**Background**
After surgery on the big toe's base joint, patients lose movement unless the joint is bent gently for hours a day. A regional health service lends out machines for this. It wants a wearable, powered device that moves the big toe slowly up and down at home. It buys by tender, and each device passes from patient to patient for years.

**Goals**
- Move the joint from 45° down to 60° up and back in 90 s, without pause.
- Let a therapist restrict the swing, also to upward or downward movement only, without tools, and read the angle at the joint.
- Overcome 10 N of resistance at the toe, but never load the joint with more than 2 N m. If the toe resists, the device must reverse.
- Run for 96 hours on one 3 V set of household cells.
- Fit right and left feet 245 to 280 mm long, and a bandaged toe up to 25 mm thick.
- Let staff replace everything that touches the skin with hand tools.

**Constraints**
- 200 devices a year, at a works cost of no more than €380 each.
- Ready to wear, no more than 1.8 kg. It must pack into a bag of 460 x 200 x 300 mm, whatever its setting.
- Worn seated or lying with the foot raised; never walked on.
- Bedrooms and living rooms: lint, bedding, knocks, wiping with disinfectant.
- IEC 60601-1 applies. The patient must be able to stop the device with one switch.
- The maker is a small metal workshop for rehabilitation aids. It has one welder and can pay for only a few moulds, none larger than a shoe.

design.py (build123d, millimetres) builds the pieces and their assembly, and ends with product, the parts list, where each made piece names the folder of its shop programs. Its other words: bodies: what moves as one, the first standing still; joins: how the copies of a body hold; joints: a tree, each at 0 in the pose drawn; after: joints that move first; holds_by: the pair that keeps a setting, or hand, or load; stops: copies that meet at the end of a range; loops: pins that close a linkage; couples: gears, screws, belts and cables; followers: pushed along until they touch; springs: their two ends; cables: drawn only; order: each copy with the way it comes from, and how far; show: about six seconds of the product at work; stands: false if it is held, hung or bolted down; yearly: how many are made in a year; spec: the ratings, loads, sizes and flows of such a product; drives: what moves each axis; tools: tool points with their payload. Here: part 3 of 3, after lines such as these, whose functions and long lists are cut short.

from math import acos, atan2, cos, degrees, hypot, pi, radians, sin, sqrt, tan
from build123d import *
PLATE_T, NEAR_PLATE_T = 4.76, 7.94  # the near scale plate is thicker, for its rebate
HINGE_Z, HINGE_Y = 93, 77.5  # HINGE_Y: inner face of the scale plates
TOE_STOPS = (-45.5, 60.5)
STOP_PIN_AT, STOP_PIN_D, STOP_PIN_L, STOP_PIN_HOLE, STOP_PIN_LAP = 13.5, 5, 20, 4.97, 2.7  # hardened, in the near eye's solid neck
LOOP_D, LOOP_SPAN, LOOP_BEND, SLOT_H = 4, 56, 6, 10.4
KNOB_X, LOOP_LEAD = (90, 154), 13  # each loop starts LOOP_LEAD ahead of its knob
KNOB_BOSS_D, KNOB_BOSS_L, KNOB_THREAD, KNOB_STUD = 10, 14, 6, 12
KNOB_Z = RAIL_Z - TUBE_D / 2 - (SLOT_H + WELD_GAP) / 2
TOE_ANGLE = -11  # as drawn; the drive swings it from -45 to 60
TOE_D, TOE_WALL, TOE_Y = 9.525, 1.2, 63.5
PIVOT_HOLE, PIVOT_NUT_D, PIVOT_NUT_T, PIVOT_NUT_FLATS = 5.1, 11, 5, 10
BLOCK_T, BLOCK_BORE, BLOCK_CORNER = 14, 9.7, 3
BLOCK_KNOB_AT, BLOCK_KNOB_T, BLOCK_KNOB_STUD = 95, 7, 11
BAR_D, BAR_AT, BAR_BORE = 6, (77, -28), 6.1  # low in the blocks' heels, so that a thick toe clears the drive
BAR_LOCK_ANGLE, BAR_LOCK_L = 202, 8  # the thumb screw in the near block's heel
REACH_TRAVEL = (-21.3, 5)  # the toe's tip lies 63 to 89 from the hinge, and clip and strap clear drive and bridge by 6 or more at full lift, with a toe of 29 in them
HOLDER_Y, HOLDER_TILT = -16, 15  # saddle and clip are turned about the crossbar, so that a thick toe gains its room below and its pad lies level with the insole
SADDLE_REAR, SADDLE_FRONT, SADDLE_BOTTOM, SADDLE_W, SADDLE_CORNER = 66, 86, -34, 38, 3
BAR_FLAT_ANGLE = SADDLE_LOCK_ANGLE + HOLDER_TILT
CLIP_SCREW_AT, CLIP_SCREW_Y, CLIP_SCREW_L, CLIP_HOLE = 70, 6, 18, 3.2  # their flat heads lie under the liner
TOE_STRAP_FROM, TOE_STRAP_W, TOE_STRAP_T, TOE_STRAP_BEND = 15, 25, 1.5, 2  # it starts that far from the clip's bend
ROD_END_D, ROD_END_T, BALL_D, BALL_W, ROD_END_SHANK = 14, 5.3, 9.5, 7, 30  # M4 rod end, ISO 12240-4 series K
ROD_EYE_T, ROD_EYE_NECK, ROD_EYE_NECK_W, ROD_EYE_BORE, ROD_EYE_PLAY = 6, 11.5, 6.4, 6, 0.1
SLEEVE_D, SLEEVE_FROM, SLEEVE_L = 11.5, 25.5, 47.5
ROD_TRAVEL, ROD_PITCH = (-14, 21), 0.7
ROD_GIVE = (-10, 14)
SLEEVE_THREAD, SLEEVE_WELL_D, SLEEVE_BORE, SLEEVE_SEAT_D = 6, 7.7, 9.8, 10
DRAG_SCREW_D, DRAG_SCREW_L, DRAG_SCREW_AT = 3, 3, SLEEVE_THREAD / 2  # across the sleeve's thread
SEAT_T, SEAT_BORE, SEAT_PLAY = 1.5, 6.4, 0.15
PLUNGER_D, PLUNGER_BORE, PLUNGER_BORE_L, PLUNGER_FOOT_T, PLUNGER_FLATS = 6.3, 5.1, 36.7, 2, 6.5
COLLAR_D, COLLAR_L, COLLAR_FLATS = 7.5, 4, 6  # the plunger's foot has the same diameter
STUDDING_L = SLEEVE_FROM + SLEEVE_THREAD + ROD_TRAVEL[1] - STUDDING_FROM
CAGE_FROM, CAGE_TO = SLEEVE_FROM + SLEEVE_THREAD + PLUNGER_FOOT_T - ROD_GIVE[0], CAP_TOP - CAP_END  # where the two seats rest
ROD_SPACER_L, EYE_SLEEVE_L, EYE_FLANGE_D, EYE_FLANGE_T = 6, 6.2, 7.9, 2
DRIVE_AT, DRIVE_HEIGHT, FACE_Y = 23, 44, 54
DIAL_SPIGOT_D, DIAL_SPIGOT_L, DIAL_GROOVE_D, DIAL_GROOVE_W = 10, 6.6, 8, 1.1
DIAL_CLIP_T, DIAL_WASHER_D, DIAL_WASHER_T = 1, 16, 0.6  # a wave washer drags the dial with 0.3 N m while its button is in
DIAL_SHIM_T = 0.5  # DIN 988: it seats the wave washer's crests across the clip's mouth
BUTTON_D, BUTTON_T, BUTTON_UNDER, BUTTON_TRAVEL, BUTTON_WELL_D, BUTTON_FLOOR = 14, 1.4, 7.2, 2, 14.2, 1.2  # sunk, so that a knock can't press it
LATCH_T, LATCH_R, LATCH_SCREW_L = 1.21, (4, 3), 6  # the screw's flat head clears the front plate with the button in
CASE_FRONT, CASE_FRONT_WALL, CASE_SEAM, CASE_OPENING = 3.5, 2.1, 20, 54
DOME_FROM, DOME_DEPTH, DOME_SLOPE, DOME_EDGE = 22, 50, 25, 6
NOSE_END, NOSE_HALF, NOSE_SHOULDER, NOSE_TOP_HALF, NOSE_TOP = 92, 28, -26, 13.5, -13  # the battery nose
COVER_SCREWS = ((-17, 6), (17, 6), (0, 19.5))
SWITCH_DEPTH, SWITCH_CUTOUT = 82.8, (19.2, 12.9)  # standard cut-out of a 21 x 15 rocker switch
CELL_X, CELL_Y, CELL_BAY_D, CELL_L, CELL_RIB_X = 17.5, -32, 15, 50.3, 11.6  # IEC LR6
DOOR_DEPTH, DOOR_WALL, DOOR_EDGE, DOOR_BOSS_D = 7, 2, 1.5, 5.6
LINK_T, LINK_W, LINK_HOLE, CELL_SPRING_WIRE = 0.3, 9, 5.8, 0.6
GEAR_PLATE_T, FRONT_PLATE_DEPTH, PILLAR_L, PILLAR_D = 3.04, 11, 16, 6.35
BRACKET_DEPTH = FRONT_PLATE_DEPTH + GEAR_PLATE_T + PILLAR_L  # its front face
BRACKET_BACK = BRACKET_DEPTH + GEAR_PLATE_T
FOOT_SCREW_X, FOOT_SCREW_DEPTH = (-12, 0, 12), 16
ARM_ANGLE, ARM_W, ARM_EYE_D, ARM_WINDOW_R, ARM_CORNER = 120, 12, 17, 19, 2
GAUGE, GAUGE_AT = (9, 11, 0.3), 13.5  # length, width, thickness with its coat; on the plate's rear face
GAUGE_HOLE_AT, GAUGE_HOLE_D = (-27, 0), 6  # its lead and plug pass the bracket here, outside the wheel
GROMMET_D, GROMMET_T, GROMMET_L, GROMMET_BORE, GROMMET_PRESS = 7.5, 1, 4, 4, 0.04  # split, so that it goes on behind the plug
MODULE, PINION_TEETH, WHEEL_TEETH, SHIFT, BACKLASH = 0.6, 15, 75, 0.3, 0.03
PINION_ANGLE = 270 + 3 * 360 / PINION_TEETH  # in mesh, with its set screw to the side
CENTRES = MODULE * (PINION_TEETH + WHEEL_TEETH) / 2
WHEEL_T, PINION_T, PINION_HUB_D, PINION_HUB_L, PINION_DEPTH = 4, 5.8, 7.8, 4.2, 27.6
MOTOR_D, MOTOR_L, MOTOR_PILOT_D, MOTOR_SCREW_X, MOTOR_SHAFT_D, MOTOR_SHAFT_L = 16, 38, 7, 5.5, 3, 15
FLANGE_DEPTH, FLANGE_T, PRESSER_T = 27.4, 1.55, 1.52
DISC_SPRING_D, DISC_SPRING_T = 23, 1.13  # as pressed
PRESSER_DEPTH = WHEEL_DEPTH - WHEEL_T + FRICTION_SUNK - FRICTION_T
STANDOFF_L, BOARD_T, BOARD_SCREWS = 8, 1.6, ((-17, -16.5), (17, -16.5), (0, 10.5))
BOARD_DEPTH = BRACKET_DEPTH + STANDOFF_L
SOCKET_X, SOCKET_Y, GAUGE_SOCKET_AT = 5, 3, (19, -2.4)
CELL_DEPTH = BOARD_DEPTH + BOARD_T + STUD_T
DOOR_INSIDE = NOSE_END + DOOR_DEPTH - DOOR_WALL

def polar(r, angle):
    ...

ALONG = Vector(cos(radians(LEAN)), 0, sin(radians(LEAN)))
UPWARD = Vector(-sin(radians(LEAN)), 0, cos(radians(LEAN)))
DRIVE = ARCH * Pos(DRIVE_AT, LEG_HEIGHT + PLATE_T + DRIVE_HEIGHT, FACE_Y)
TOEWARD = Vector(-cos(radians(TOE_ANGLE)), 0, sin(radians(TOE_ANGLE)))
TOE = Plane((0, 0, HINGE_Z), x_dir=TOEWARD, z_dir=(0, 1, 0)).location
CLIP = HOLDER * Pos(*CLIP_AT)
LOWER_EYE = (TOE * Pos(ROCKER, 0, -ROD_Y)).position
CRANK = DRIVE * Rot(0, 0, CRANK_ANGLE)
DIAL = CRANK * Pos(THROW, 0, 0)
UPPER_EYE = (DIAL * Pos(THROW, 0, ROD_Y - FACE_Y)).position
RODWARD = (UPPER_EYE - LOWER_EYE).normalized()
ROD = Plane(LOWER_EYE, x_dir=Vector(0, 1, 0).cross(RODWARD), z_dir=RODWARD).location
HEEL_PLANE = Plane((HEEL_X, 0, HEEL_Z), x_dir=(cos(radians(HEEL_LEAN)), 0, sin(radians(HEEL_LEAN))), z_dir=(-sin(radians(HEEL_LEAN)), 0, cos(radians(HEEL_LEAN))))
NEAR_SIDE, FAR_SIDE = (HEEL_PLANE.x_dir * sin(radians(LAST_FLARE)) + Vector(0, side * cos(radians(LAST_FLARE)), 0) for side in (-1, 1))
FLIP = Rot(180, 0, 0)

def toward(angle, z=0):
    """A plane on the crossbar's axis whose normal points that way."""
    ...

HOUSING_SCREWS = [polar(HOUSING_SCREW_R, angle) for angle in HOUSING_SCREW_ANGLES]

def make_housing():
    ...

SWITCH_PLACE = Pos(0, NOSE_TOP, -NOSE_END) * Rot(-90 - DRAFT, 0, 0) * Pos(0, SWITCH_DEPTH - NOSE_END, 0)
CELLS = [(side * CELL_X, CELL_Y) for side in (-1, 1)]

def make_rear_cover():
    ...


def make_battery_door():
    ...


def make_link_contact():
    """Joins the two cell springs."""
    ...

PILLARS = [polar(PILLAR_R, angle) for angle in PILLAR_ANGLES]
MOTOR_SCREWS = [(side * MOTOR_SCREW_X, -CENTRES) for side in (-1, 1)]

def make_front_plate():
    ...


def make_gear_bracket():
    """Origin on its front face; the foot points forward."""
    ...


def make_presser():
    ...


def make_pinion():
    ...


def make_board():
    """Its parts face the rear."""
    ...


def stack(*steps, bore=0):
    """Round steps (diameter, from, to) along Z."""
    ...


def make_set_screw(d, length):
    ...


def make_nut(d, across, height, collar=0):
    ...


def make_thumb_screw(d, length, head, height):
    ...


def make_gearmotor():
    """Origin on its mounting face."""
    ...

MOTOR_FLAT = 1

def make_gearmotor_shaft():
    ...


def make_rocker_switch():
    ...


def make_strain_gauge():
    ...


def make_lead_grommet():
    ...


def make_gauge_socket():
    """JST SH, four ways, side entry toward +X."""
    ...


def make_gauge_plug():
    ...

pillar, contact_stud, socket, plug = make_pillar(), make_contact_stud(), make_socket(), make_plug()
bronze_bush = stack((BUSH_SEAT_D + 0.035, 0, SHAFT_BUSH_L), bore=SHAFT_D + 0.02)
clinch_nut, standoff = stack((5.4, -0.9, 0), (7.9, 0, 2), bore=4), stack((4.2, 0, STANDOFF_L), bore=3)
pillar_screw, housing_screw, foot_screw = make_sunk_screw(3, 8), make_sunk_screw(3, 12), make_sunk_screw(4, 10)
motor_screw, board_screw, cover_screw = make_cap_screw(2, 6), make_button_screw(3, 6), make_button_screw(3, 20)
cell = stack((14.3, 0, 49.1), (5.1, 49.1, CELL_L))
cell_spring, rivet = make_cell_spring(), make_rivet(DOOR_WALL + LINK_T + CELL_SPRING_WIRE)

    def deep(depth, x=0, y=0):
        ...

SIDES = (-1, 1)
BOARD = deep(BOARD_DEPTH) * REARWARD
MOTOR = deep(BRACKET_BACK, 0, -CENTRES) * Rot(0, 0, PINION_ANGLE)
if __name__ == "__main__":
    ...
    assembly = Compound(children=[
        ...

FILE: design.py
        CRANK * Pos(0, 0, -PRESSER_DEPTH) * make_presser(),  # Presser-1
        deep(PRESSER_DEPTH - PRESSER_T) * stack((DISC_SPRING_D, 0, DISC_SPRING_T), bore=8.2),  # Disc spring-1
        deep(PRESSER_DEPTH - PRESSER_T - DISC_SPRING_T) * make_nut(8, 13, 4),  # Clutch nut-1
        deep(FRONT_PLATE_DEPTH) * FLIP * bronze_bush,  # Shaft bush-1
        deep(BRACKET_BACK) * bronze_bush,  # Shaft bush-2
        deep(FRONT_PLATE_DEPTH, 0, -CENTRES) * FLIP * bronze_bush,  # Shaft bush-3
        deep(FRONT_PLATE_DEPTH) * make_front_plate(),  # Front plate-1
        deep(FRONT_PLATE_DEPTH + GEAR_PLATE_T) * Rot(0, 0, ARM_ANGLE) * Pos(GAUGE_AT, 0) * make_strain_gauge(),  # Strain gauge-1
        deep(BRACKET_DEPTH) * make_gear_bracket(),  # Gear bracket-1
        deep(BRACKET_BACK, *GAUGE_HOLE_AT) * make_lead_grommet(),  # Lead grommet-1
        *[deep(FRONT_PLATE_DEPTH + GEAR_PLATE_T, *at) * pillar for at in PILLARS],  # Pillar
        *[deep(depth, *at) * way * pillar_screw for depth, way in ((FRONT_PLATE_DEPTH, Rot()), (BRACKET_BACK, FLIP)) for at in PILLARS],  # Pillar screw
        *[deep(FOOT_SCREW_DEPTH, x, GEAR_PLATE_T - DRIVE_HEIGHT) * Rot(-90, 0, 0) * clinch_nut for x in FOOT_SCREW_X],  # Clinch nut
        *[deep(FOOT_SCREW_DEPTH, x, -DRIVE_HEIGHT - PLATE_T) * Rot(90, 0, 0) * foot_screw for x in FOOT_SCREW_X],  # Foot screw
        deep(BRACKET_BACK, 0, -CENTRES) * make_gearmotor(),  # Gearmotor-1
        MOTOR * make_gearmotor_shaft(),  # Gearmotor shaft-1
        *[deep(BRACKET_DEPTH, *at) * motor_screw for at in MOTOR_SCREWS],  # Motor screw
        MOTOR * Pos(0, 0, BRACKET_BACK - PINION_DEPTH) * make_pinion(),  # Pinion-1
        MOTOR * Pos(MOTOR_FLAT + 3, 0, BRACKET_BACK - PINION_DEPTH + PINION_T + PINION_HUB_L / 2) * Rot(0, 90, 0) * make_set_screw(2.5, 3),  # Pinion set screw-1
        *[deep(BRACKET_DEPTH, *at) * FLIP * standoff for at in BOARD_SCREWS],  # Standoff
        BOARD * make_board(),  # Board-1
        *[BOARD * Pos(*at, BOARD_T) * board_screw for at in BOARD_SCREWS],  # Board screw
        *[BOARD * Pos(*at, BOARD_T) * contact_stud for at in CELLS],  # Contact stud
        *[BOARD * Pos(s * SOCKET_X, SOCKET_Y, BOARD_T) * socket for s in SIDES],  # Socket
        *[BOARD * Pos(s * SOCKET_X, SOCKET_Y, BOARD_T) * plug for s in SIDES],  # Plug
        BOARD * Pos(*GAUGE_SOCKET_AT, BOARD_T) * make_gauge_socket(),  # Gauge socket-1
        BOARD * Pos(*GAUGE_SOCKET_AT, BOARD_T) * make_gauge_plug(),  # Gauge plug-1
        DRIVE * make_housing(),  # Housing-1
        *[deep(CASE_FRONT + 0.09, *at) * housing_screw for at in HOUSING_SCREWS],  # Housing screw
        DRIVE * make_rear_cover(),  # Rear cover-1
        *[deep(DOME_DEPTH, *at) * FLIP * cover_screw for at in COVER_SCREWS],  # Cover screw
        DRIVE * SWITCH_PLACE * make_rocker_switch(),  # Switch-1
        deep(NOSE_END, 0, CELL_Y) * FLIP * stack((4, -5, 0), bore=3),  # Door insert-1
        deep(CELL_DEPTH + CELL_L, CELL_X, CELL_Y) * cell,  # Cell-1
        deep(CELL_DEPTH, -CELL_X, CELL_Y) * FLIP * cell,  # Cell-2
        DRIVE * make_battery_door(),  # Battery door-1
        deep(DOOR_INSIDE, 0, CELL_Y) * make_link_contact(),  # Link contact-1
        *[deep(DOOR_INSIDE - LINK_T, *at) * cell_spring for at in CELLS],  # Cell spring
        *[deep(NOSE_END + DOOR_DEPTH, *at) * FLIP * rivet for at in CELLS],  # Link rivet
        deep(NOSE_END + DOOR_DEPTH, 0, CELL_Y) * FLIP * make_thumb_screw(3, 12, 12, 2.5),  # Door screw-1
    ])


def made(name, material, finish, **more):
    return {name: {"folder": name.lower().replace(" ", "_"), "material": material, "finish": finish, **more}}


def bought(name, what, finish=None, material=None, **more):
    return {name: {"bought": what, **({"finish": finish} if finish else {}), **({"material": material} if material else {}), **more}}


def thread(male, d, pitch, start, end):
    return {"male": male, "d": d, "pitch": pitch, "from": list(start), "to": list(end)}


def copies(name, count):
    return [f"{name}-{k + 1}" for k in range(count)]


def xyz(place):
    return [round(v, 4) for v in (place.position if isinstance(place, Location) else place)]


def put(names, way=None, travel=40, **more):
    return {"put": [names] if isinstance(names, str) else names, **({"from": xyz(way), "travel": travel} if way is not None else {}), **more}


def lead(finish, *points, d=0.9):
    """A wire inside the drive, by points (x, y, depth) in the drive's axes."""
    places = [(DRIVE * Pos(x, y, -depth)).position for x, y, depth in points]
    ways = [(places[min(k + 1, len(places) - 1)] - places[max(k - 1, 0)]).normalized() for k in range(len(places))]
    return {"d": d, "finish": finish, "through": [["frame", xyz(p), xyz(w)] for p, w in zip(places, ways)]}


def from_plug(x):
    """Out of a plug, down the board and back along the top of the motor."""
    depth = BOARD_DEPTH + BOARD_T + 2.4
    return [(x, SOCKET_Y - 8.25, depth), (x, -12, depth), (x, -15.8, depth + 1.4), (x, -17.2, depth + 5.2), (x, -17.3, DOME_DEPTH + 6)]


def slack(pin):
    """A switch lead goes down behind the motor and round under the switch, so that it can be drawn out of the window."""
    x, low = 3.5 * pin, -37.5 - 0.7 * pin
    return [(-SOCKET_X + pin, -18.5, MOTOR_END - 2), (-SOCKET_X + pin, -23, MOTOR_END + 2.5), (-SOCKET_X + pin, -31, MOTOR_END + 2.5), (-SOCKET_X + pin, low + 1, MOTOR_END + 4.5), (0, low, MOTOR_END + 7.5 - pin), (6.5 + pin, low + 0.5, SWITCH_DEPTH - 2 + pin), (x + 1.5, -35, SWITCH_DEPTH + 0.5), (x, -30.1, SWITCH_DEPTH)]


def gauge_way():
    """Tacked along the front plate outside the wheel, then back through the bracket and round the board's edge."""
    plate, plug, (x, y) = FRONT_PLATE_DEPTH + GEAR_PLATE_T + 0.5, BOARD_DEPTH + BOARD_T + 1.5, GAUGE_SOCKET_AT
    hole = GAUGE_HOLE_AT[0]
    along_plate = [(*polar(r, ARM_ANGLE + turn), plate) for r, turn in ((GAUGE_AT + GAUGE[0] / 2, 0), (22, 2), (26, 12), (-hole, 28), (-hole, 46))]
    return [*along_plate, (hole, 1, plate + 2), (hole, 0, plate + 6), (hole, 0, BRACKET_DEPTH), (hole, 0, BRACKET_BACK), (hole + 0.4, y, plug - 2.6), (hole + 1.2, y, plug - 0.7), (-x - 4.6, y, plug)]


NEAR, FAR, UP = Vector(0, -1, 0), Vector(0, 1, 0), Vector(0, 0, 1)
TOE_UP = FAR.cross(TOEWARD)
AXIS = [0, 1, 0]
WHITE, BLACK, STRAP_GREY, SATIN = "#f2f1ee paint", "#2b282d fabric", "#33363f fabric", "#b4b6b4 aluminium"
POM = "#eeeef0 plastic"
GEARMOTOR = "DC gear motor 16 mm, coreless, 1000:1, ball bearings, 3.3 rpm at 1.8 V, 0.4 A at stall, 0.3 N m, 0.45 N m briefly"
ROD_END = "rod end M4 male, ISO 12240-4 series K, yellow zinc"
MOTOR_END = BRACKET_BACK + MOTOR_L
SOLE_TRAVEL = (KNOB_BOSS_D / 2 + LOOP_D / 2 - LOOP_LEAD, LOOP_SPAN - LOOP_LEAD - KNOB_BOSS_D / 2 - LOOP_D / 2)
HOLDER_TRAVEL = tuple(side * (TOE_Y - BLOCK_T / 2 - SADDLE_W / 2) - HOLDER_Y for side in (-1, 1))
SETTINGS = {"clutch": 0, "dial": 0, "rod give": 0, "rod sleeve": 0}  # what stays put while the motor runs
EYES = ["Pivot eye-1", "Far eye-1"]
SEWN_ON = ["Tongue-1", "Collar tape-1", "Front tape-1", "Far front tape-1", "Counter tape-1", "Heel counter-1", *copies("Hook tape", 2), "Front strap-1", "Rear strap-1"]


def others_at_rest(joint):
    return {name: 0 for name in ("crank", *SETTINGS) if name != joint}


product = {
    "name": "Wearable toe continuous passive motion device",
    "yearly": 200,
    "pieces": {
        **made("Base tube", "aluminium 6061-T6", WHITE),
        **made("Arch leg", "aluminium 6061-T6", WHITE),
        **made("Scale plate", "aluminium 5052-H32", WHITE),
        **made("Far scale plate", "aluminium 5052-H32", WHITE),
        **made("Bridge", "aluminium 5052-H32", WHITE),
        **made("Slot loop", "aluminium 6061-T4", WHITE),
        **made("Rail plug", "acetal (POM)", POM),
        **made("Sole", "rubber NBR", "#e2dccd rubber"),
        **made("Foot plate", "ABS", "#e6e5e4 plastic"),
        **made("Insole", "foam", "#242326 foam"),
        **made("Sole bush", "aluminium 6061-T6", "aluminium"),
        **made("Clamp jaw", "aluminium 6063-T6", WHITE),
        **made("Upper", "fabric", BLACK),
        **made("Tongue", "fabric", BLACK),
        **made("Heel pad", "foam", "#242326 foam"),
        **made("Collar tape", "fabric", "#111113 fabric"),
        **made("Front tape", "fabric", "#111113 fabric"),
        **made("Far front tape", "fabric", "#111113 fabric"),
        **made("Counter tape", "fabric", "#111113 fabric"),
        **made("Heel counter", "fabric", BLACK),
        **made("Front strap", "fabric", STRAP_GREY),
        **made("Rear strap", "fabric", STRAP_GREY),
        **made("Toe frame", "stainless steel 304", "#aaa596 stainless steel"),
        **made("Pivot eye", "stainless steel 303", "stainless steel"),
        **made("Far eye", "stainless steel 303", "stainless steel"),
        **made("Pivot sleeve", "brass C360", "nickel"),
        **made("Pivot nut", "stainless steel 303", WHITE, threads=[thread(False, 5, 0.8, (0, 0, 0), (0, 0, PIVOT_NUT_T))]),

        **made("Near block", "acetal (POM)", POM),
        **made("Far block", "acetal (POM)", POM),
        **made("Crossbar", "stainless steel 303", "stainless steel"),
        **made("Saddle", "acetal (POM)", POM),
        **made("Toe clip", "stainless spring steel 301", "stainless steel"),
        **made("Toe liner", "foam", "#141416 foam"),
        **made("Toe strap", "fabric", "#9a978f fabric"),
        **made("Rod eye", "brass C360", "brass", threads=[thread(False, 4, ROD_PITCH, (ROD_EYE_NECK, 0, 0), (ROD_EYE_BORE / 2, 0, 0))]),
        **made("Eye sleeve", "stainless steel 303", "stainless steel"),
        **made("Rod sleeve", "aluminium 6061-T6", "#9b9e9a aluminium", threads=[thread(False, 4, ROD_PITCH, (0, 0, 0), (0, 0, SLEEVE_THREAD)), thread(False, DRAG_SCREW_D, 0.5, (0, SLEEVE_D / 2, DRAG_SCREW_AT), (0, 4 / 2, DRAG_SCREW_AT))]),
        **made("Rod cap", "stainless steel 303", "stainless steel"),
        **made("Studding", "brass C260", "brass", threads=[thread(True, 4, ROD_PITCH, (0, 0, 0), (0, 0, -STUDDING_L))]),
        **made("Plunger", "stainless steel 303", "stainless steel", threads=[thread(False, 4, ROD_PITCH, (0, 0, CAGE_TO - CAGE_FROM), (0, 0, PLUNGER_BORE_L - PLUNGER_FOOT_T + 1))]),
        **made("Lower seat", "phosphor bronze", "bronze"),
        **made("Upper seat", "phosphor bronze", "bronze"),
        **made("Rod spring", "spring steel", "zinc steel", flexible=True),
        **made("Swivel collar", "stainless steel 303", "stainless steel", threads=[thread(False, 4, ROD_PITCH, (0, 0, 0), (0, 0, COLLAR_L))]),
        **made("Crank post", "brass C360", "brass"),
        **made("Dial", "aluminium 6061-T6", SATIN),
        **made("Button", "stainless steel 303", "stainless steel"),
        **made("Button spring", "stainless steel 304", "stainless steel"),
        **made("Latch arm", "stainless steel 304", "stainless steel"),
        **made("Dial bush", "phosphor bronze", "bronze"),
        **made("Crank disc", "aluminium 6061-T6", "#a2a5a7 aluminium"),
        **made("Shaft", "alloy steel 42CrMo4", "blackened steel"),
        **made("Wheel", "brass C360", "brass"),
        **made("Presser", "stainless steel 304", "stainless steel"),
        **made("Pinion", "stainless steel 303", "stainless steel"),
        **made("Front plate", "aluminium 5052-H32", "aluminium"),
        **made("Gear bracket", "aluminium 5052-H32", "aluminium"),
        **made("Pillar", "aluminium 6061-T6", "aluminium"),
        **made("Board", "FR4", "green"),
        **made("Contact stud", "brass C360", "nickel"),
        **made("Housing", "ABS", "#e6e5e4 plastic"),
        **made("Rear cover", "ABS", "#e6e5e4 plastic"),
        **made("Battery door", "ABS", "#66686a plastic"),
        **made("Link contact", "stainless steel 304", "nickel"),
        **bought("Sole knob", "clamping knob 29, white nylon, boss 10 x 14, stainless stud M6 x 12", POM, "PA6", grams=14, threads=[thread(True, KNOB_THREAD, 1, (0, 0, -KNOB_BOSS_L), (0, 0, -KNOB_BOSS_L - KNOB_STUD))]),
        **bought("Slide knob", "clamping knob 29, white nylon, stainless stud M5 x 11", POM, "PA6", grams=8, threads=[thread(True, 5, 0.8, (0, 0, 0), (0, 0, -BLOCK_KNOB_STUD))]),
        **bought("Eye pin", "spring pin ISO 8752 3 x 10", "blackened steel", "stainless spring steel 301", grams=0.4),
        **bought("Stop pin", f"dowel pin ISO 8734 {STOP_PIN_D} x {STOP_PIN_L} C1, stainless, hardened and ground, 460 to 560 HV", "stainless steel", "stainless steel 420", grams=3),
        **bought("Reach pin", "spring pin ISO 8752 2.5 x 10", "stainless steel", "stainless spring steel 301", grams=0.3),
        **bought("Hook tape", "sew-on hook tape 25 wide, 25 long", "#111113 fabric", "fabric", grams=0.2),
        **bought("Hook tab", "sew-on hook tape 20 wide, 20 long", "#9a978f fabric", "fabric", grams=0.15),
        **bought("Pivot screw", "ISO7380 M5x30", "stainless steel"),
        **bought("Crossbar pin", "spring pin ISO 8752 2.5 x 14", "stainless steel", "stainless spring steel 301", grams=0.4),
        **bought("Crossbar lock", f"nylon thumb screw M3 x {BAR_LOCK_L}", POM, "PA6", grams=0.3, threads=[thread(True, 3, 0.5, (0, 0, 0), (0, 0, -BAR_LOCK_L))]),
        **bought("Saddle lock", "knurled thumb screw M3 x 20, stainless", "stainless steel", "stainless steel 304", grams=2, threads=[thread(True, 3, 0.5, (0, 0, 0), (0, 0, -20))]),
        **bought("Clip screw", f"ultra-low head socket screw M3 x {CLIP_SCREW_L}, head 6 x 0.8, stainless", "stainless steel", "stainless steel 304", grams=1, threads=[thread(True, 3, 0.5, (0, 0, 0), (0, 0, -CLIP_SCREW_L))]),
        **bought("Clip nut", "ISO10511 M3", "stainless steel"),
        **bought("Drag screw", f"nylon-tipped socket set screw M3 x {DRAG_SCREW_L}, stainless", "stainless steel", "stainless steel 304", grams=0.15, threads=[thread(True, DRAG_SCREW_D, 0.5, (0, 0, 0), (0, 0, -DRAG_SCREW_L))]),
        **bought("Upper rod end", ROD_END, "brass", "free-cutting steel 11SMnPb30", grams=7, threads=[thread(True, 4, 0.7, (0, 0, 10), (0, 0, ROD_END_SHANK))]),
        **bought("Upper ball", ROD_END, "chrome", "bearing steel 100Cr6", grams=2.5),
        **bought("Lower pin", "ISO7380 M4x30", "zinc steel"),  # class 10.9
        **bought("Spacer nut", f"hexagon spacer M4 x {ROD_SPACER_L}, 7 across flats, stainless", "stainless steel", "stainless steel 303", grams=1.4, threads=[thread(False, 4, 0.7, (0, 0, 0), (0, 0, ROD_SPACER_L))]),
        **bought("Lower pin nut", "ISO10511 M4", "stainless steel"),
        **bought("Crank pin", "ISO7380 M4x25", "zinc steel"),  # class 10.9
        **bought("Dial clip", "DIN6799 8"),
        **bought("Dial washer", "wave washer 10.2 x 16 x 0.25, three waves, 0.85 free, 0.6 fitted, 50 N", "stainless steel", "stainless spring steel 301", grams=0.2),
        **bought("Dial shim", f"shim ring DIN 988 {DIAL_SPIGOT_D} x {DIAL_WASHER_D} x {DIAL_SHIM_T}, cold rolled", "steel", "steel DC01", grams=0.5),
        **bought("Latch screw", f"ultra-low head socket screw M2.5 x {LATCH_SCREW_L}, head 5 x 0.8, stainless", "stainless steel", "stainless steel 304", grams=0.3, threads=[thread(True, 2.5, 0.45, (0, 0, 0), (0, 0, -LATCH_SCREW_L))]),
        **bought("Index pin", "ISO2338 2x10"),
        **bought("Crank set screw", "ISO4026 M4x5"),
        **bought("Friction washer", "thrust washer 34 x 24 x 1.5, oil-filled sintered bronze", "bronze", "sintered bronze", grams=4.6),
        **bought("Disc spring", "disc spring DIN 2093 23 x 8.2 x 0.7, 1.5 free, pressed to 1.13, 430 N", "blackened steel", "spring steel", grams=2),
        **bought("Clutch nut", "thin nut ISO 8675 M8 x 1", "zinc steel", "mild steel S235", grams=3, threads=[thread(False, 8, 1, (0, 0, 0), (0, 0, 4))]),
        **bought("Shaft bush", "sintered bronze bush ISO 2795 6 x 10 x 4", "bronze", "sintered bronze", grams=1.4),
        **bought("Pillar screw", "ISO10642 M3x8"),
        **bought("Clinch nut", "CLINCH M4"),
        **bought("Foot screw", "ISO10642 M4x10", "stainless steel"),
        **bought("Gearmotor", GEARMOTOR, "steel", "mild steel S235", grams=32, threads=[thread(False, 2, 0.4, (x, 0, 0), (x, 0, -4)) for x, _ in MOTOR_SCREWS]),
        **bought("Gearmotor shaft", GEARMOTOR, "steel", "stainless steel 420", grams=1.2),
        **bought("Motor screw", "ISO4762 M2x6"),
        **bought("Pinion set screw", "ISO4026 M2.5x3"),
        **bought("Standoff", "STANDOFF M3x8"),
        **bought("Board screw", "ISO7380 M3x6"),
        **bought("Socket", "JST PH socket S2B-PH-K, 2 A", "white plastic", "PA6", grams=0.2),
        **bought("Plug", "JST PH plug PHR-2, keyed, 2 A", "white plastic", "PA6", grams=0.1),
        **bought("Strain gauge", "foil strain gauge for aluminium, full bridge for bending, 5 kohm, grids 8 apart, with four-way ribbon lead", "#c98a2b plastic", "PET", grams=0.3),
        **bought("Lead grommet", f"split snap-in cable grommet for a {GAUGE_HOLE_D} hole, bore {GROMMET_BORE}, nylon", "black plastic", "PA6", grams=0.1),
        **bought("Gauge socket", "JST SH socket SM04B-SRSS-TB, 1 A", "white plastic", "PA6", grams=0.1),
        **bought("Gauge plug", "JST SH plug SHR-04V-S, keyed, 1 A", "white plastic", "PA6", grams=0.1),
        **bought("Housing screw", "ISO10642 M3x12"),
        **bought("Cover screw", "ISO7380 M3x20", "stainless steel"),
        **bought("Switch", "rocker switch 21 x 15, snap-in, on-off, 3 A", "black plastic", "PA6", grams=4),
        **bought("Door insert", "INSERT M3x5"),
        **bought("Cell", "CELL AA"),
        **bought("Link rivet", "RIVET 2x2.9"),
        **bought("Cell spring", "conical battery spring AA with rivet eye, nickel plated, 9 free, 4.4 fitted, 1.5 solid, 0.9 N/mm", "nickel", "spring steel", grams=0.3),
        **bought("Door screw", "knurled thumb screw DIN 653 M3 x 12, stainless", "stainless steel", "stainless steel 304", grams=2.8, threads=[thread(True, 3, 0.5, (0, 0, 0), (0, 0, -12))]),
    },
    "bodies": {
        "frame": ["Base tube-1"],
        "shoe": ["Sole-1", "Foot plate-1", "Insole-1", *copies("Sole bush", 4), *copies("Clamp jaw", 4), *copies("Sole knob", 4), "Upper-1", "Heel pad-1", *SEWN_ON],
        "pinion": ["Gearmotor shaft-1", "Pinion-1", "Pinion set screw-1"],
        "wheel": ["Wheel-1"],
        "crank": ["Shaft-1", *copies("Friction washer", 2), "Presser-1", "Disc spring-1", "Clutch nut-1", "Crank disc-1", "Dial bush-1", "Crank set screw-1"],
        "button": ["Button-1", "Latch arm-1", "Latch screw-1", "Index pin-1"],
        "dial": ["Dial-1", "Dial washer-1", "Dial shim-1", "Dial clip-1", "Button spring-1", "Crank post-1", "Crank pin-1", "Upper ball-1"],
        "rod top": ["Upper rod end-1", "Swivel collar-1", "Plunger-1"],
        "rod spring": ["Rod spring-1"],
        "upper seat": ["Upper seat-1"],
        "lower seat": ["Lower seat-1"],
        "rod sleeve": ["Rod sleeve-1", "Rod cap-1", "Drag screw-1"],
        "rod foot": ["Rod eye-1", "Studding-1"],
        "toe frame": ["Toe frame-1", *EYES, *copies("Eye pin", 2), "Stop pin-1", "Reach pin-1", "Eye sleeve-1", "Lower pin-1", "Spacer nut-1", "Lower pin nut-1"],
        "carriage": ["Near block-1", "Far block-1", "Slide knob-1", "Crossbar-1", "Crossbar pin-1", "Crossbar lock-1"],
        "toe holder": ["Saddle-1", "Saddle lock-1", "Toe clip-1", "Toe liner-1", "Toe strap-1", *copies("Hook tab", 2), *copies("Clip screw", 2), *copies("Clip nut", 2)],
    },
    "joins": [
        # TIG welds
        *[[leg, other, "weld"] for leg in copies("Arch leg", 2) for other in ("Base tube-1", "Bridge-1")],
        *[[leg, plate, "weld"] for leg, plate in zip(copies("Arch leg", 2), ("Scale plate-1", "Far scale plate-1"))],
        *[[loop, "Base tube-1", "weld"] for loop in copies("Slot loop", 4)],
        *[[plug, "Base tube-1", "press"] for plug in copies("Rail plug", 2)],
        *[[piece, "Sole-1", "glue"] for piece in ("Foot plate-1", "Upper-1", *copies("Sole bush", 4))],
        ["Insole-1", "Foot plate-1", "glue"],
        ["Heel pad-1", "Upper-1", "glue"],
        *[[piece, "Upper-1", "sew"] for piece in SEWN_ON],  # the straps at their far ends only; the hook tapes hold their near ends
        *[[pin, eye, "press"] for pin, eye in zip(copies("Eye pin", 2), EYES)],
        ["Stop pin-1", "Pivot eye-1", "press"],
        ["Reach pin-1", "Toe frame-1", "press"],
        ["Crossbar pin-1", "Crossbar-1", "press"],
        ["Dial bush-1", "Crank disc-1", "press"],
        ["Toe liner-1", "Toe clip-1", "glue"],
        ["Toe strap-1", "Toe clip-1", "glue"],  # under the lower leg only; the rest opens from the hook tabs
        *[[tab, "Toe strap-1", "sew"] for tab in copies("Hook tab", 2)],
        ["Rod cap-1", "Rod sleeve-1", "press"],
        ["Index pin-1", "Latch arm-1", "press"],
        *[[bush, "Front plate-1", "press"] for bush in ("Shaft bush-1", "Shaft bush-3")],
        *[[piece, "Gear bracket-1", "press"] for piece in ("Shaft bush-2", *copies("Clinch nut", 3), *copies("Standoff", 3))],  # nuts and standoffs clinch themselves
        *[[piece, "Board-1", "solder"] for piece in (*copies("Contact stud", 2), *copies("Socket", 2), "Gauge socket-1")],
        *[[plug, socket, "press"] for plug, socket in zip((*copies("Plug", 2), "Gauge plug-1"), (*copies("Socket", 2), "Gauge socket-1"))],  # plugged in, with a friction latch
        ["Strain gauge-1", "Front plate-1", "glue"],
        ["Lead grommet-1", "Gear bracket-1", "press"],
        ["Switch-1", "Rear cover-1", "press"],  # snaps into its window by two stepped ears
        ["Door insert-1", "Rear cover-1", "press"],  # knurled and set hot
    ],
    "joints": [
        {"name": "crank", "type": "hinge", "on": "frame", "moves": "wheel", "at": xyz(DRIVE), "axis": AXIS, "after": SETTINGS},
        {"name": "clutch", "type": "hinge", "on": "wheel", "moves": "crank", "at": xyz(DRIVE), "axis": AXIS, "after": others_at_rest("clutch"), "holds_by": ["Friction washer-1", "Wheel-1"]},
        {"name": "pinion", "type": "hinge", "on": "frame", "moves": "pinion", "at": xyz(DRIVE * Pos(0, -CENTRES, -PINION_DEPTH)), "axis": AXIS},
        # The button's stem slides in the dial; the index pin in the disc keeps it from turning with the dial
        {"name": "button", "type": "slide", "on": "crank", "moves": "button", "at": xyz(DIAL), "axis": AXIS, "range": [0, BUTTON_TRAVEL]},
        {"name": "dial", "type": "hinge", "on": "crank", "moves": "dial", "at": xyz(DIAL), "axis": AXIS, "after": {"button": BUTTON_TRAVEL, **others_at_rest("dial")}, "holds_by": ["Index pin-1", "Dial-1"]},
        {"name": "rod top", "type": "hinge", "on": "dial", "moves": "rod top", "at": xyz(UPPER_EYE), "axis": AXIS},
        # Under overload the sleeve and the rod's foot slide on the plunger, and one of the two seats leaves its shoulder
        {"name": "rod give", "type": "slide", "on": "rod top", "moves": "rod spring", "at": xyz(ROD * Pos(0, 0, CAGE_TO)), "axis": xyz(-RODWARD), "range": list(ROD_GIVE), "after": others_at_rest("rod give"), "holds_by": ["Lower seat-1", "Plunger-1"]},
        {"name": "upper seat", "type": "slide", "on": "rod top", "moves": "upper seat", "at": xyz(ROD * Pos(0, 0, CAGE_TO)), "axis": xyz(-RODWARD), "range": [0, ROD_GIVE[1]]},
        {"name": "lower seat", "type": "slide", "on": "rod top", "moves": "lower seat", "at": xyz(ROD * Pos(0, 0, CAGE_FROM)), "axis": xyz(RODWARD), "range": [0, -ROD_GIVE[0]]},
        # The sleeve is turned by hand, against the drag screw's nylon tip, and screws the studding in or out
        {"name": "rod sleeve", "type": "hinge", "on": "rod spring", "moves": "rod sleeve", "at": xyz(ROD * Pos(0, 0, CAGE_TO)), "axis": xyz(RODWARD), "range": [round(mm / ROD_PITCH) * 360 for mm in ROD_TRAVEL], "after": others_at_rest("rod sleeve"), "holds_by": ["Drag screw-1", "Studding-1"]},
        {"name": "rod length", "type": "slide", "on": "rod spring", "moves": "rod foot", "at": xyz(ROD * Pos(0, 0, SLEEVE_FROM)), "axis": xyz(-RODWARD), "range": list(ROD_TRAVEL)},
        # Whatever dial and rod are set to, the swing ends at the stops. The rod's spring gives, and the board reverses at 38 N at most
        {"name": "toe", "type": "hinge", "on": "frame", "moves": "toe frame", "at": [0, 0, HINGE_Z], "axis": AXIS, "range": [end - TOE_ANGLE for end in TOE_STOPS]},
        {"name": "reach", "type": "slide", "on": "toe frame", "moves": "carriage", "at": xyz(TOE * Pos(BLOCK_KNOB_AT, 0, TOE_Y)), "axis": xyz(TOEWARD), "range": list(REACH_TRAVEL), "holds_by": ["Slide knob-1", "Toe frame-1"]},
        {"name": "across", "type": "slide", "on": "carriage", "moves": "toe holder", "at": xyz(TOE * Pos(*BAR_AT, HOLDER_Y)), "axis": AXIS, "range": list(HOLDER_TRAVEL), "holds_by": ["Saddle lock-1", "Crossbar-1"]},
        {"name": "shoe", "type": "slide", "on": "frame", "moves": "shoe", "at": [KNOB_X[0], 0, KNOB_Z], "axis": [1, 0, 0], "range": list(SOLE_TRAVEL), "holds_by": ["Clamp jaw-1", "Base tube-1"]},
    ],
    "stops": [
        {"joint": "button", "at": 0, "between": ["Latch arm-1", "Dial-1"]},
        {"joint": "button", "at": BUTTON_TRAVEL, "between": ["Button-1", "Dial-1"]},
        *[{"joint": "shoe", "at": end, "between": ["Sole knob-1", "Slot loop-1"]} for end in SOLE_TRAVEL],
        *[{"joint": "across", "at": end, "between": ["Saddle-1", block]} for end, block in zip(HOLDER_TRAVEL, ("Near block-1", "Far block-1"))],
        *[{"joint": "reach", "at": end, "between": pair} for end, pair in zip(REACH_TRAVEL, (["Near block-1", "Lower pin nut-1"], ["Far block-1", "Reach pin-1"]))],
        *[{"joint": "toe", "at": end - TOE_ANGLE, "between": ["Stop pin-1", "Scale plate-1"]} for end in TOE_STOPS],
        *[{"joint": "rod give", "at": end, "between": pair} for end, pair in zip(ROD_GIVE, (["Plunger-1", "Rod sleeve-1"], ["Lower seat-1", "Rod cap-1"]))],
        *[{"joint": "rod length", "at": end, "between": [piece, "Rod sleeve-1"]} for end, piece in zip(ROD_TRAVEL, ("Rod eye-1", "Studding-1"))],
        {"joint": "upper seat", "at": 0, "between": ["Upper seat-1", "Swivel collar-1"]},
        {"joint": "lower seat", "at": 0, "between": ["Lower seat-1", "Plunger-1"]},
    ],
    "loops": [{"between": ["rod foot", "toe frame"], "at": xyz(LOWER_EYE), "axis": AXIS}],
    "couples": [
        {"follows": "pinion", "drive": "crank", "ratio": -WHEEL_TEETH / PINION_TEETH, "between": ["Pinion-1", "Wheel-1"]},
        {"follows": "rod length", "drive": "rod sleeve", "ratio": ROD_PITCH / 360, "between": ["Studding-1", "Rod sleeve-1"]},
    ],
    "followers": [
        {"joint": "upper seat", "between": ["Upper seat-1", "Rod cap-1"], "toward": -1},
        {"joint": "lower seat", "between": ["Lower seat-1", "Rod sleeve-1"], "toward": -1},
    ],
    "springs": [
        {"copy": "Button spring-1", "from": ["dial", xyz(DIAL * Pos(0, 0, BUTTON_FLOOR))], "to": ["button", xyz(DIAL * Pos(0, 0, BUTTON_UNDER))]},
        {"copy": "Rod spring-1", "from": ["lower seat", xyz(ROD * Pos(0, 0, CAGE_FROM + SEAT_T))], "to": ["upper seat", xyz(ROD * Pos(0, 0, CAGE_TO - SEAT_T))]},
    ],
    # 3,330 rpm through 1000:1 and 5:1 is one turn in 90 s. At full throw the payload, a stiff toe, asks 28 N of the rod and 0.8 N m of the crank at most.
    # Three guards. The board reverses the motor when the rod pulls with 30 to 38 N or pushes with 28 to 35, at any throw and through the dead centres:
    # that is 1.7 N m at the toe's joint at most. The rod's spring gives from 28 N, and cushions the toe until then; it ends at 42 N in pull and 38 in push.
    # The board also reverses at 1.0 N m on the crank. The clutch slips at 1.5, which is the gearhead's lasting 0.3 N m.
    "drives": [{"joint": "crank", "by": ["Gearmotor-1", "Gearmotor shaft-1"], "rated": 1.2, "peak": 1.5, "speed": 4}],
    "tools": [{"on": "Toe clip-1", "at": xyz(CLIP * Pos(-TOE_STRAP_FROM - TOE_STRAP_W / 2, 0, 0)), "payload_kg": 1}],
    # Rails. 3 V, 26 mA on average, 0.1 A at reversal and 0.4 A at stall: two AA cells, linked by the springs in the door, on the board's two studs;
    # behind the switch, a resettable fuse and a MOSFET against reversed cells it feeds the controller, the strain gauge (0.6 mA), its amplifier and the regulator.
    # 1.8 V, from cells down to 2.1 V: a 1.5 A regulator, through a shunt, to a 1.8 A H-bridge.
    # Rod force: the strain gauge, by the grey ribbon to the plug at the board's edge, and through an amplifier to the controller's ADC1; zero and trip are stored at the final test.
    # Crank torque: the shunt, on the controller's differential input; 0.1 A is 1.0 N m.
    # Either one over its trip for 0.3 s reverses the motor. A second trip within 5 s, a load that goes on rising, or a dead gauge stops it until it is switched off.
    # Motor: red and black lead from the H-bridge's plug, the rear one. Switch, which is also the stop: two red leads from the front plug.
    "cables": [
        *[lead(finish, *from_plug(SOCKET_X + pin), (SOCKET_X + pin, -17.4, MOTOR_END + 0.5), (SOCKET_X + pin * 0.9, -20.6, MOTOR_END + 3.9), (SOCKET_X + pin * 0.8, -24, MOTOR_END + 0.9), (SOCKET_X + pin * 0.8, -24, MOTOR_END)) for pin, finish in ((-1, "red plastic"), (1, "black plastic"))],
        *[lead("red plastic", *from_plug(-SOCKET_X + pin), *slack(pin)) for pin in (-1, 1)],
        lead("grey plastic", *gauge_way(), d=0.6),
    ],
    # Thread locker goes on both set screws, the clutch nut and the drag screw once they are set, the latch screw, the crank pin, the pivot nuts,
    # the swivel collar, the plunger and the studding in its eye; these threads are listed as plain ones
    "order": [
        put("Base tube-1"),
        put(copies("Slot loop", 4), -UP),
        put(copies("Arch leg", 2), UPWARD),
        put("Scale plate-1", NEAR),
        put("Far scale plate-1", FAR),
        put("Bridge-1", UPWARD),
        put(copies("Rail plug", 2), Vector(1, 0, 0)),
        {"group": "drive", "steps": [
            put("Gear bracket-1"),
            put(copies("Clinch nut", 3), UPWARD, 4),
            put(copies("Standoff", 3), NEAR),
            put("Shaft bush-2", NEAR),
            put(["Gearmotor-1", "Gearmotor shaft-1"], FAR),
            put(copies("Motor screw", 2), NEAR),
            put("Pinion-1", NEAR),
            put("Pinion set screw-1", (DRIVE * Rot(0, 0, PINION_ANGLE)).x_axis.direction, 10),
            {"group": "clutch", "steps": [put("Shaft-1"), *[put(name, NEAR) for name in ("Friction washer-1", "Wheel-1", "Friction washer-2", "Presser-1", "Disc spring-1", "Clutch nut-1")]]},
            put("@clutch", NEAR),
            put(copies("Pillar", 3), NEAR),
            put(copies("Pillar screw", 6)[3:], FAR),
            {"group": "front", "steps": [put("Front plate-1"), put(["Shaft bush-1", "Shaft bush-3"], FAR), put("Strain gauge-1", FAR)]},
            put("@front", NEAR),  # the gauge's lead goes through the bracket first
            put(copies("Pillar screw", 3), NEAR),
            put("Lead grommet-1", FAR),
            put("Housing-1", NEAR),
            put(copies("Housing screw", len(HOUSING_SCREWS)), NEAR),
            {"group": "crank", "steps": [
                put("Crank disc-1"),
                put("Dial bush-1", FAR),
                put("Dial-1", NEAR),
                put("Dial washer-1", FAR),
                put("Dial shim-1", FAR),
                put("Dial clip-1", (DIAL.position - DRIVE.position).normalized(), 14),
                put("Button spring-1", NEAR),
                put("Button-1", NEAR),
                {"group": "latch", "steps": [put("Latch arm-1"), put("Index pin-1", NEAR)]},
                put("@latch", FAR),
                put("Latch screw-1", FAR),
            ]},
            put("@crank", NEAR),
            put("Crank set screw-1", (CRANK * Pos(0, 1, 0)).position - DRIVE.position, 50),
            {"group": "board", "steps": [put("Board-1"), put([*copies("Contact stud", 2), *copies("Socket", 2), "Gauge socket-1"], FAR)]},
            put("@board", FAR, 60),
            put(copies("Board screw", 3), FAR),
            put(copies("Plug", 2), -UPWARD, 6),
            put("Gauge plug-1", -ALONG, 6),
            {"group": "cover", "steps": [put("Rear cover-1"), put("Door insert-1", FAR)]},
            put("@cover", FAR, 70),
            put(copies("Cover screw", 3), FAR),
            put("Switch-1", UPWARD),  # on its leads, which are drawn out through the window
            put(copies("Cell", 2), FAR, 60),
            {"group": "door", "steps": [put("Battery door-1"), put("Link contact-1", NEAR), put(copies("Cell spring", 2), NEAR), put(copies("Link rivet", 2), FAR)]},
            put("@door", FAR),
            put("Door screw-1", FAR),
        ]},
        put("@drive", UPWARD),
        put(copies("Foot screw", 3), -UPWARD, 15),
        {"group": "toe frame", "steps": [
            put("Toe frame-1"),
            put("Reach pin-1", FAR),
            {"group": "carriage", "steps": [
                put("Far block-1"),
                put("Crossbar-1", NEAR),
                put("Crossbar pin-1", (TOE * toward(BAR_FLAT_ANGLE).location).z_axis.direction, 20),
                {"group": "holder", "steps": [
                    put("Toe clip-1"),
                    put("Saddle-1", -CLIP.y_axis.direction),
                    put(copies("Clip screw", 2), CLIP.y_axis.direction, CLIP_SCREW_L + 1),
                    put(copies("Clip nut", 2), -CLIP.y_axis.direction),
                    put("Toe liner-1", -CLIP.x_axis.direction, 60),
                    put("Toe strap-1", in_place="wound"),
                    put(copies("Hook tab", 2), -CLIP.x_axis.direction),  # sewn on while the strap lies flat
                ]},
                put("@holder", NEAR, 90),
                put("Saddle lock-1", (TOE * toward(BAR_FLAT_ANGLE).location).z_axis.direction, 15),
                put("Near block-1", NEAR),
                put("Crossbar lock-1", (TOE * toward(BAR_LOCK_ANGLE).location).z_axis.direction, 15),
            ]},
            put("@carriage", -TOEWARD, 110),
            put("Slide knob-1", TOE_UP),
            put(EYES, -TOEWARD, 60),
            put("Eye pin-1", NEAR),
            put("Eye pin-2", FAR),
            put("Stop pin-1", NEAR),
            put("Pivot sleeve-1", NEAR),
            put("Pivot sleeve-2", FAR),
        ]},
        put("@toe frame", TOEWARD, 60),
        put("Pivot screw-1", FAR, 35),
        put("Pivot screw-2", NEAR, 35),
        put("Pivot nut-1", NEAR),
        put("Pivot nut-2", FAR),
        {"group": "rod", "steps": [
            put(["Upper rod end-1", "Upper ball-1"]),
            put("Swivel collar-1", -RODWARD),
            put("Rod cap-1", -RODWARD),
            put("Upper seat-1", -RODWARD, 50),
            put("Rod spring-1", -RODWARD, 50),
            put("Lower seat-1", -RODWARD),
            put("Plunger-1", -RODWARD, 50),
            {"group": "sleeve", "steps": [put("Rod sleeve-1"), put("Studding-1", RODWARD, 70)]},
            put("@sleeve", -RODWARD, 60),
            put("Rod eye-1", -RODWARD),
            put("Drag screw-1", FAR, 10),  # set until the sleeve drags with 0.05 N m
            put("Eye sleeve-1", NEAR),
            put("Lower pin-1", NEAR),
            put("Spacer nut-1", FAR),
        ]},
        put("Crank post-1", NEAR),
        put("@rod", NEAR),
        put("Crank pin-1", NEAR),
        put("Lower pin nut-1", FAR, 10),
        {"group": "shoe", "steps": [
            put("Sole-1"),
            put(copies("Sole bush", 4)[:2], NEAR),
            put(copies("Sole bush", 4)[2:], FAR),
            put("Foot plate-1", UP),
            put("Insole-1", UP),
            {"group": "upper", "steps": [
                put("Upper-1"),
                put("Tongue-1", -UPWARD, 10),
                put("Heel pad-1", -HEEL_PLANE.x_dir, 20),
                put("Heel counter-1", Vector(1, 0, 0), 60),
                put("Counter tape-1", in_place="wound"),  # fed round the edge as it is sewn on
                put("Collar tape-1", in_place="wound"),  # fed round the edge as it is sewn on
                put("Front tape-1", UPWARD, 90),
                put("Far front tape-1", UPWARD, 90),
                put(copies("Hook tape", 2), NEAR_SIDE),
                put(["Front strap-1", "Rear strap-1"], UPWARD, 110),
            ]},
            put("@upper", HEEL_PLANE.z_dir),
        ]},
        put("@shoe", Vector(1, 0, 0), 200),
        put(copies("Clamp jaw", 4)[:2], NEAR),
        put(copies("Clamp jaw", 4)[2:], FAR),
        put(copies("Sole knob", 4)[:2], NEAR),
        put(copies("Sole knob", 4)[2:], FAR),
    ],
    "show": [{"move": {"crank": 720, **SETTINGS}, "seconds": 6, "steady": True}],
    "stands": False,  # it is worn on the foot, seated or lying, and is not walked on
    "spec": {"size": [380, 170, None], "grams": 1400, "volts": 3, "watts": 0.08, "run_hours": 96},
}
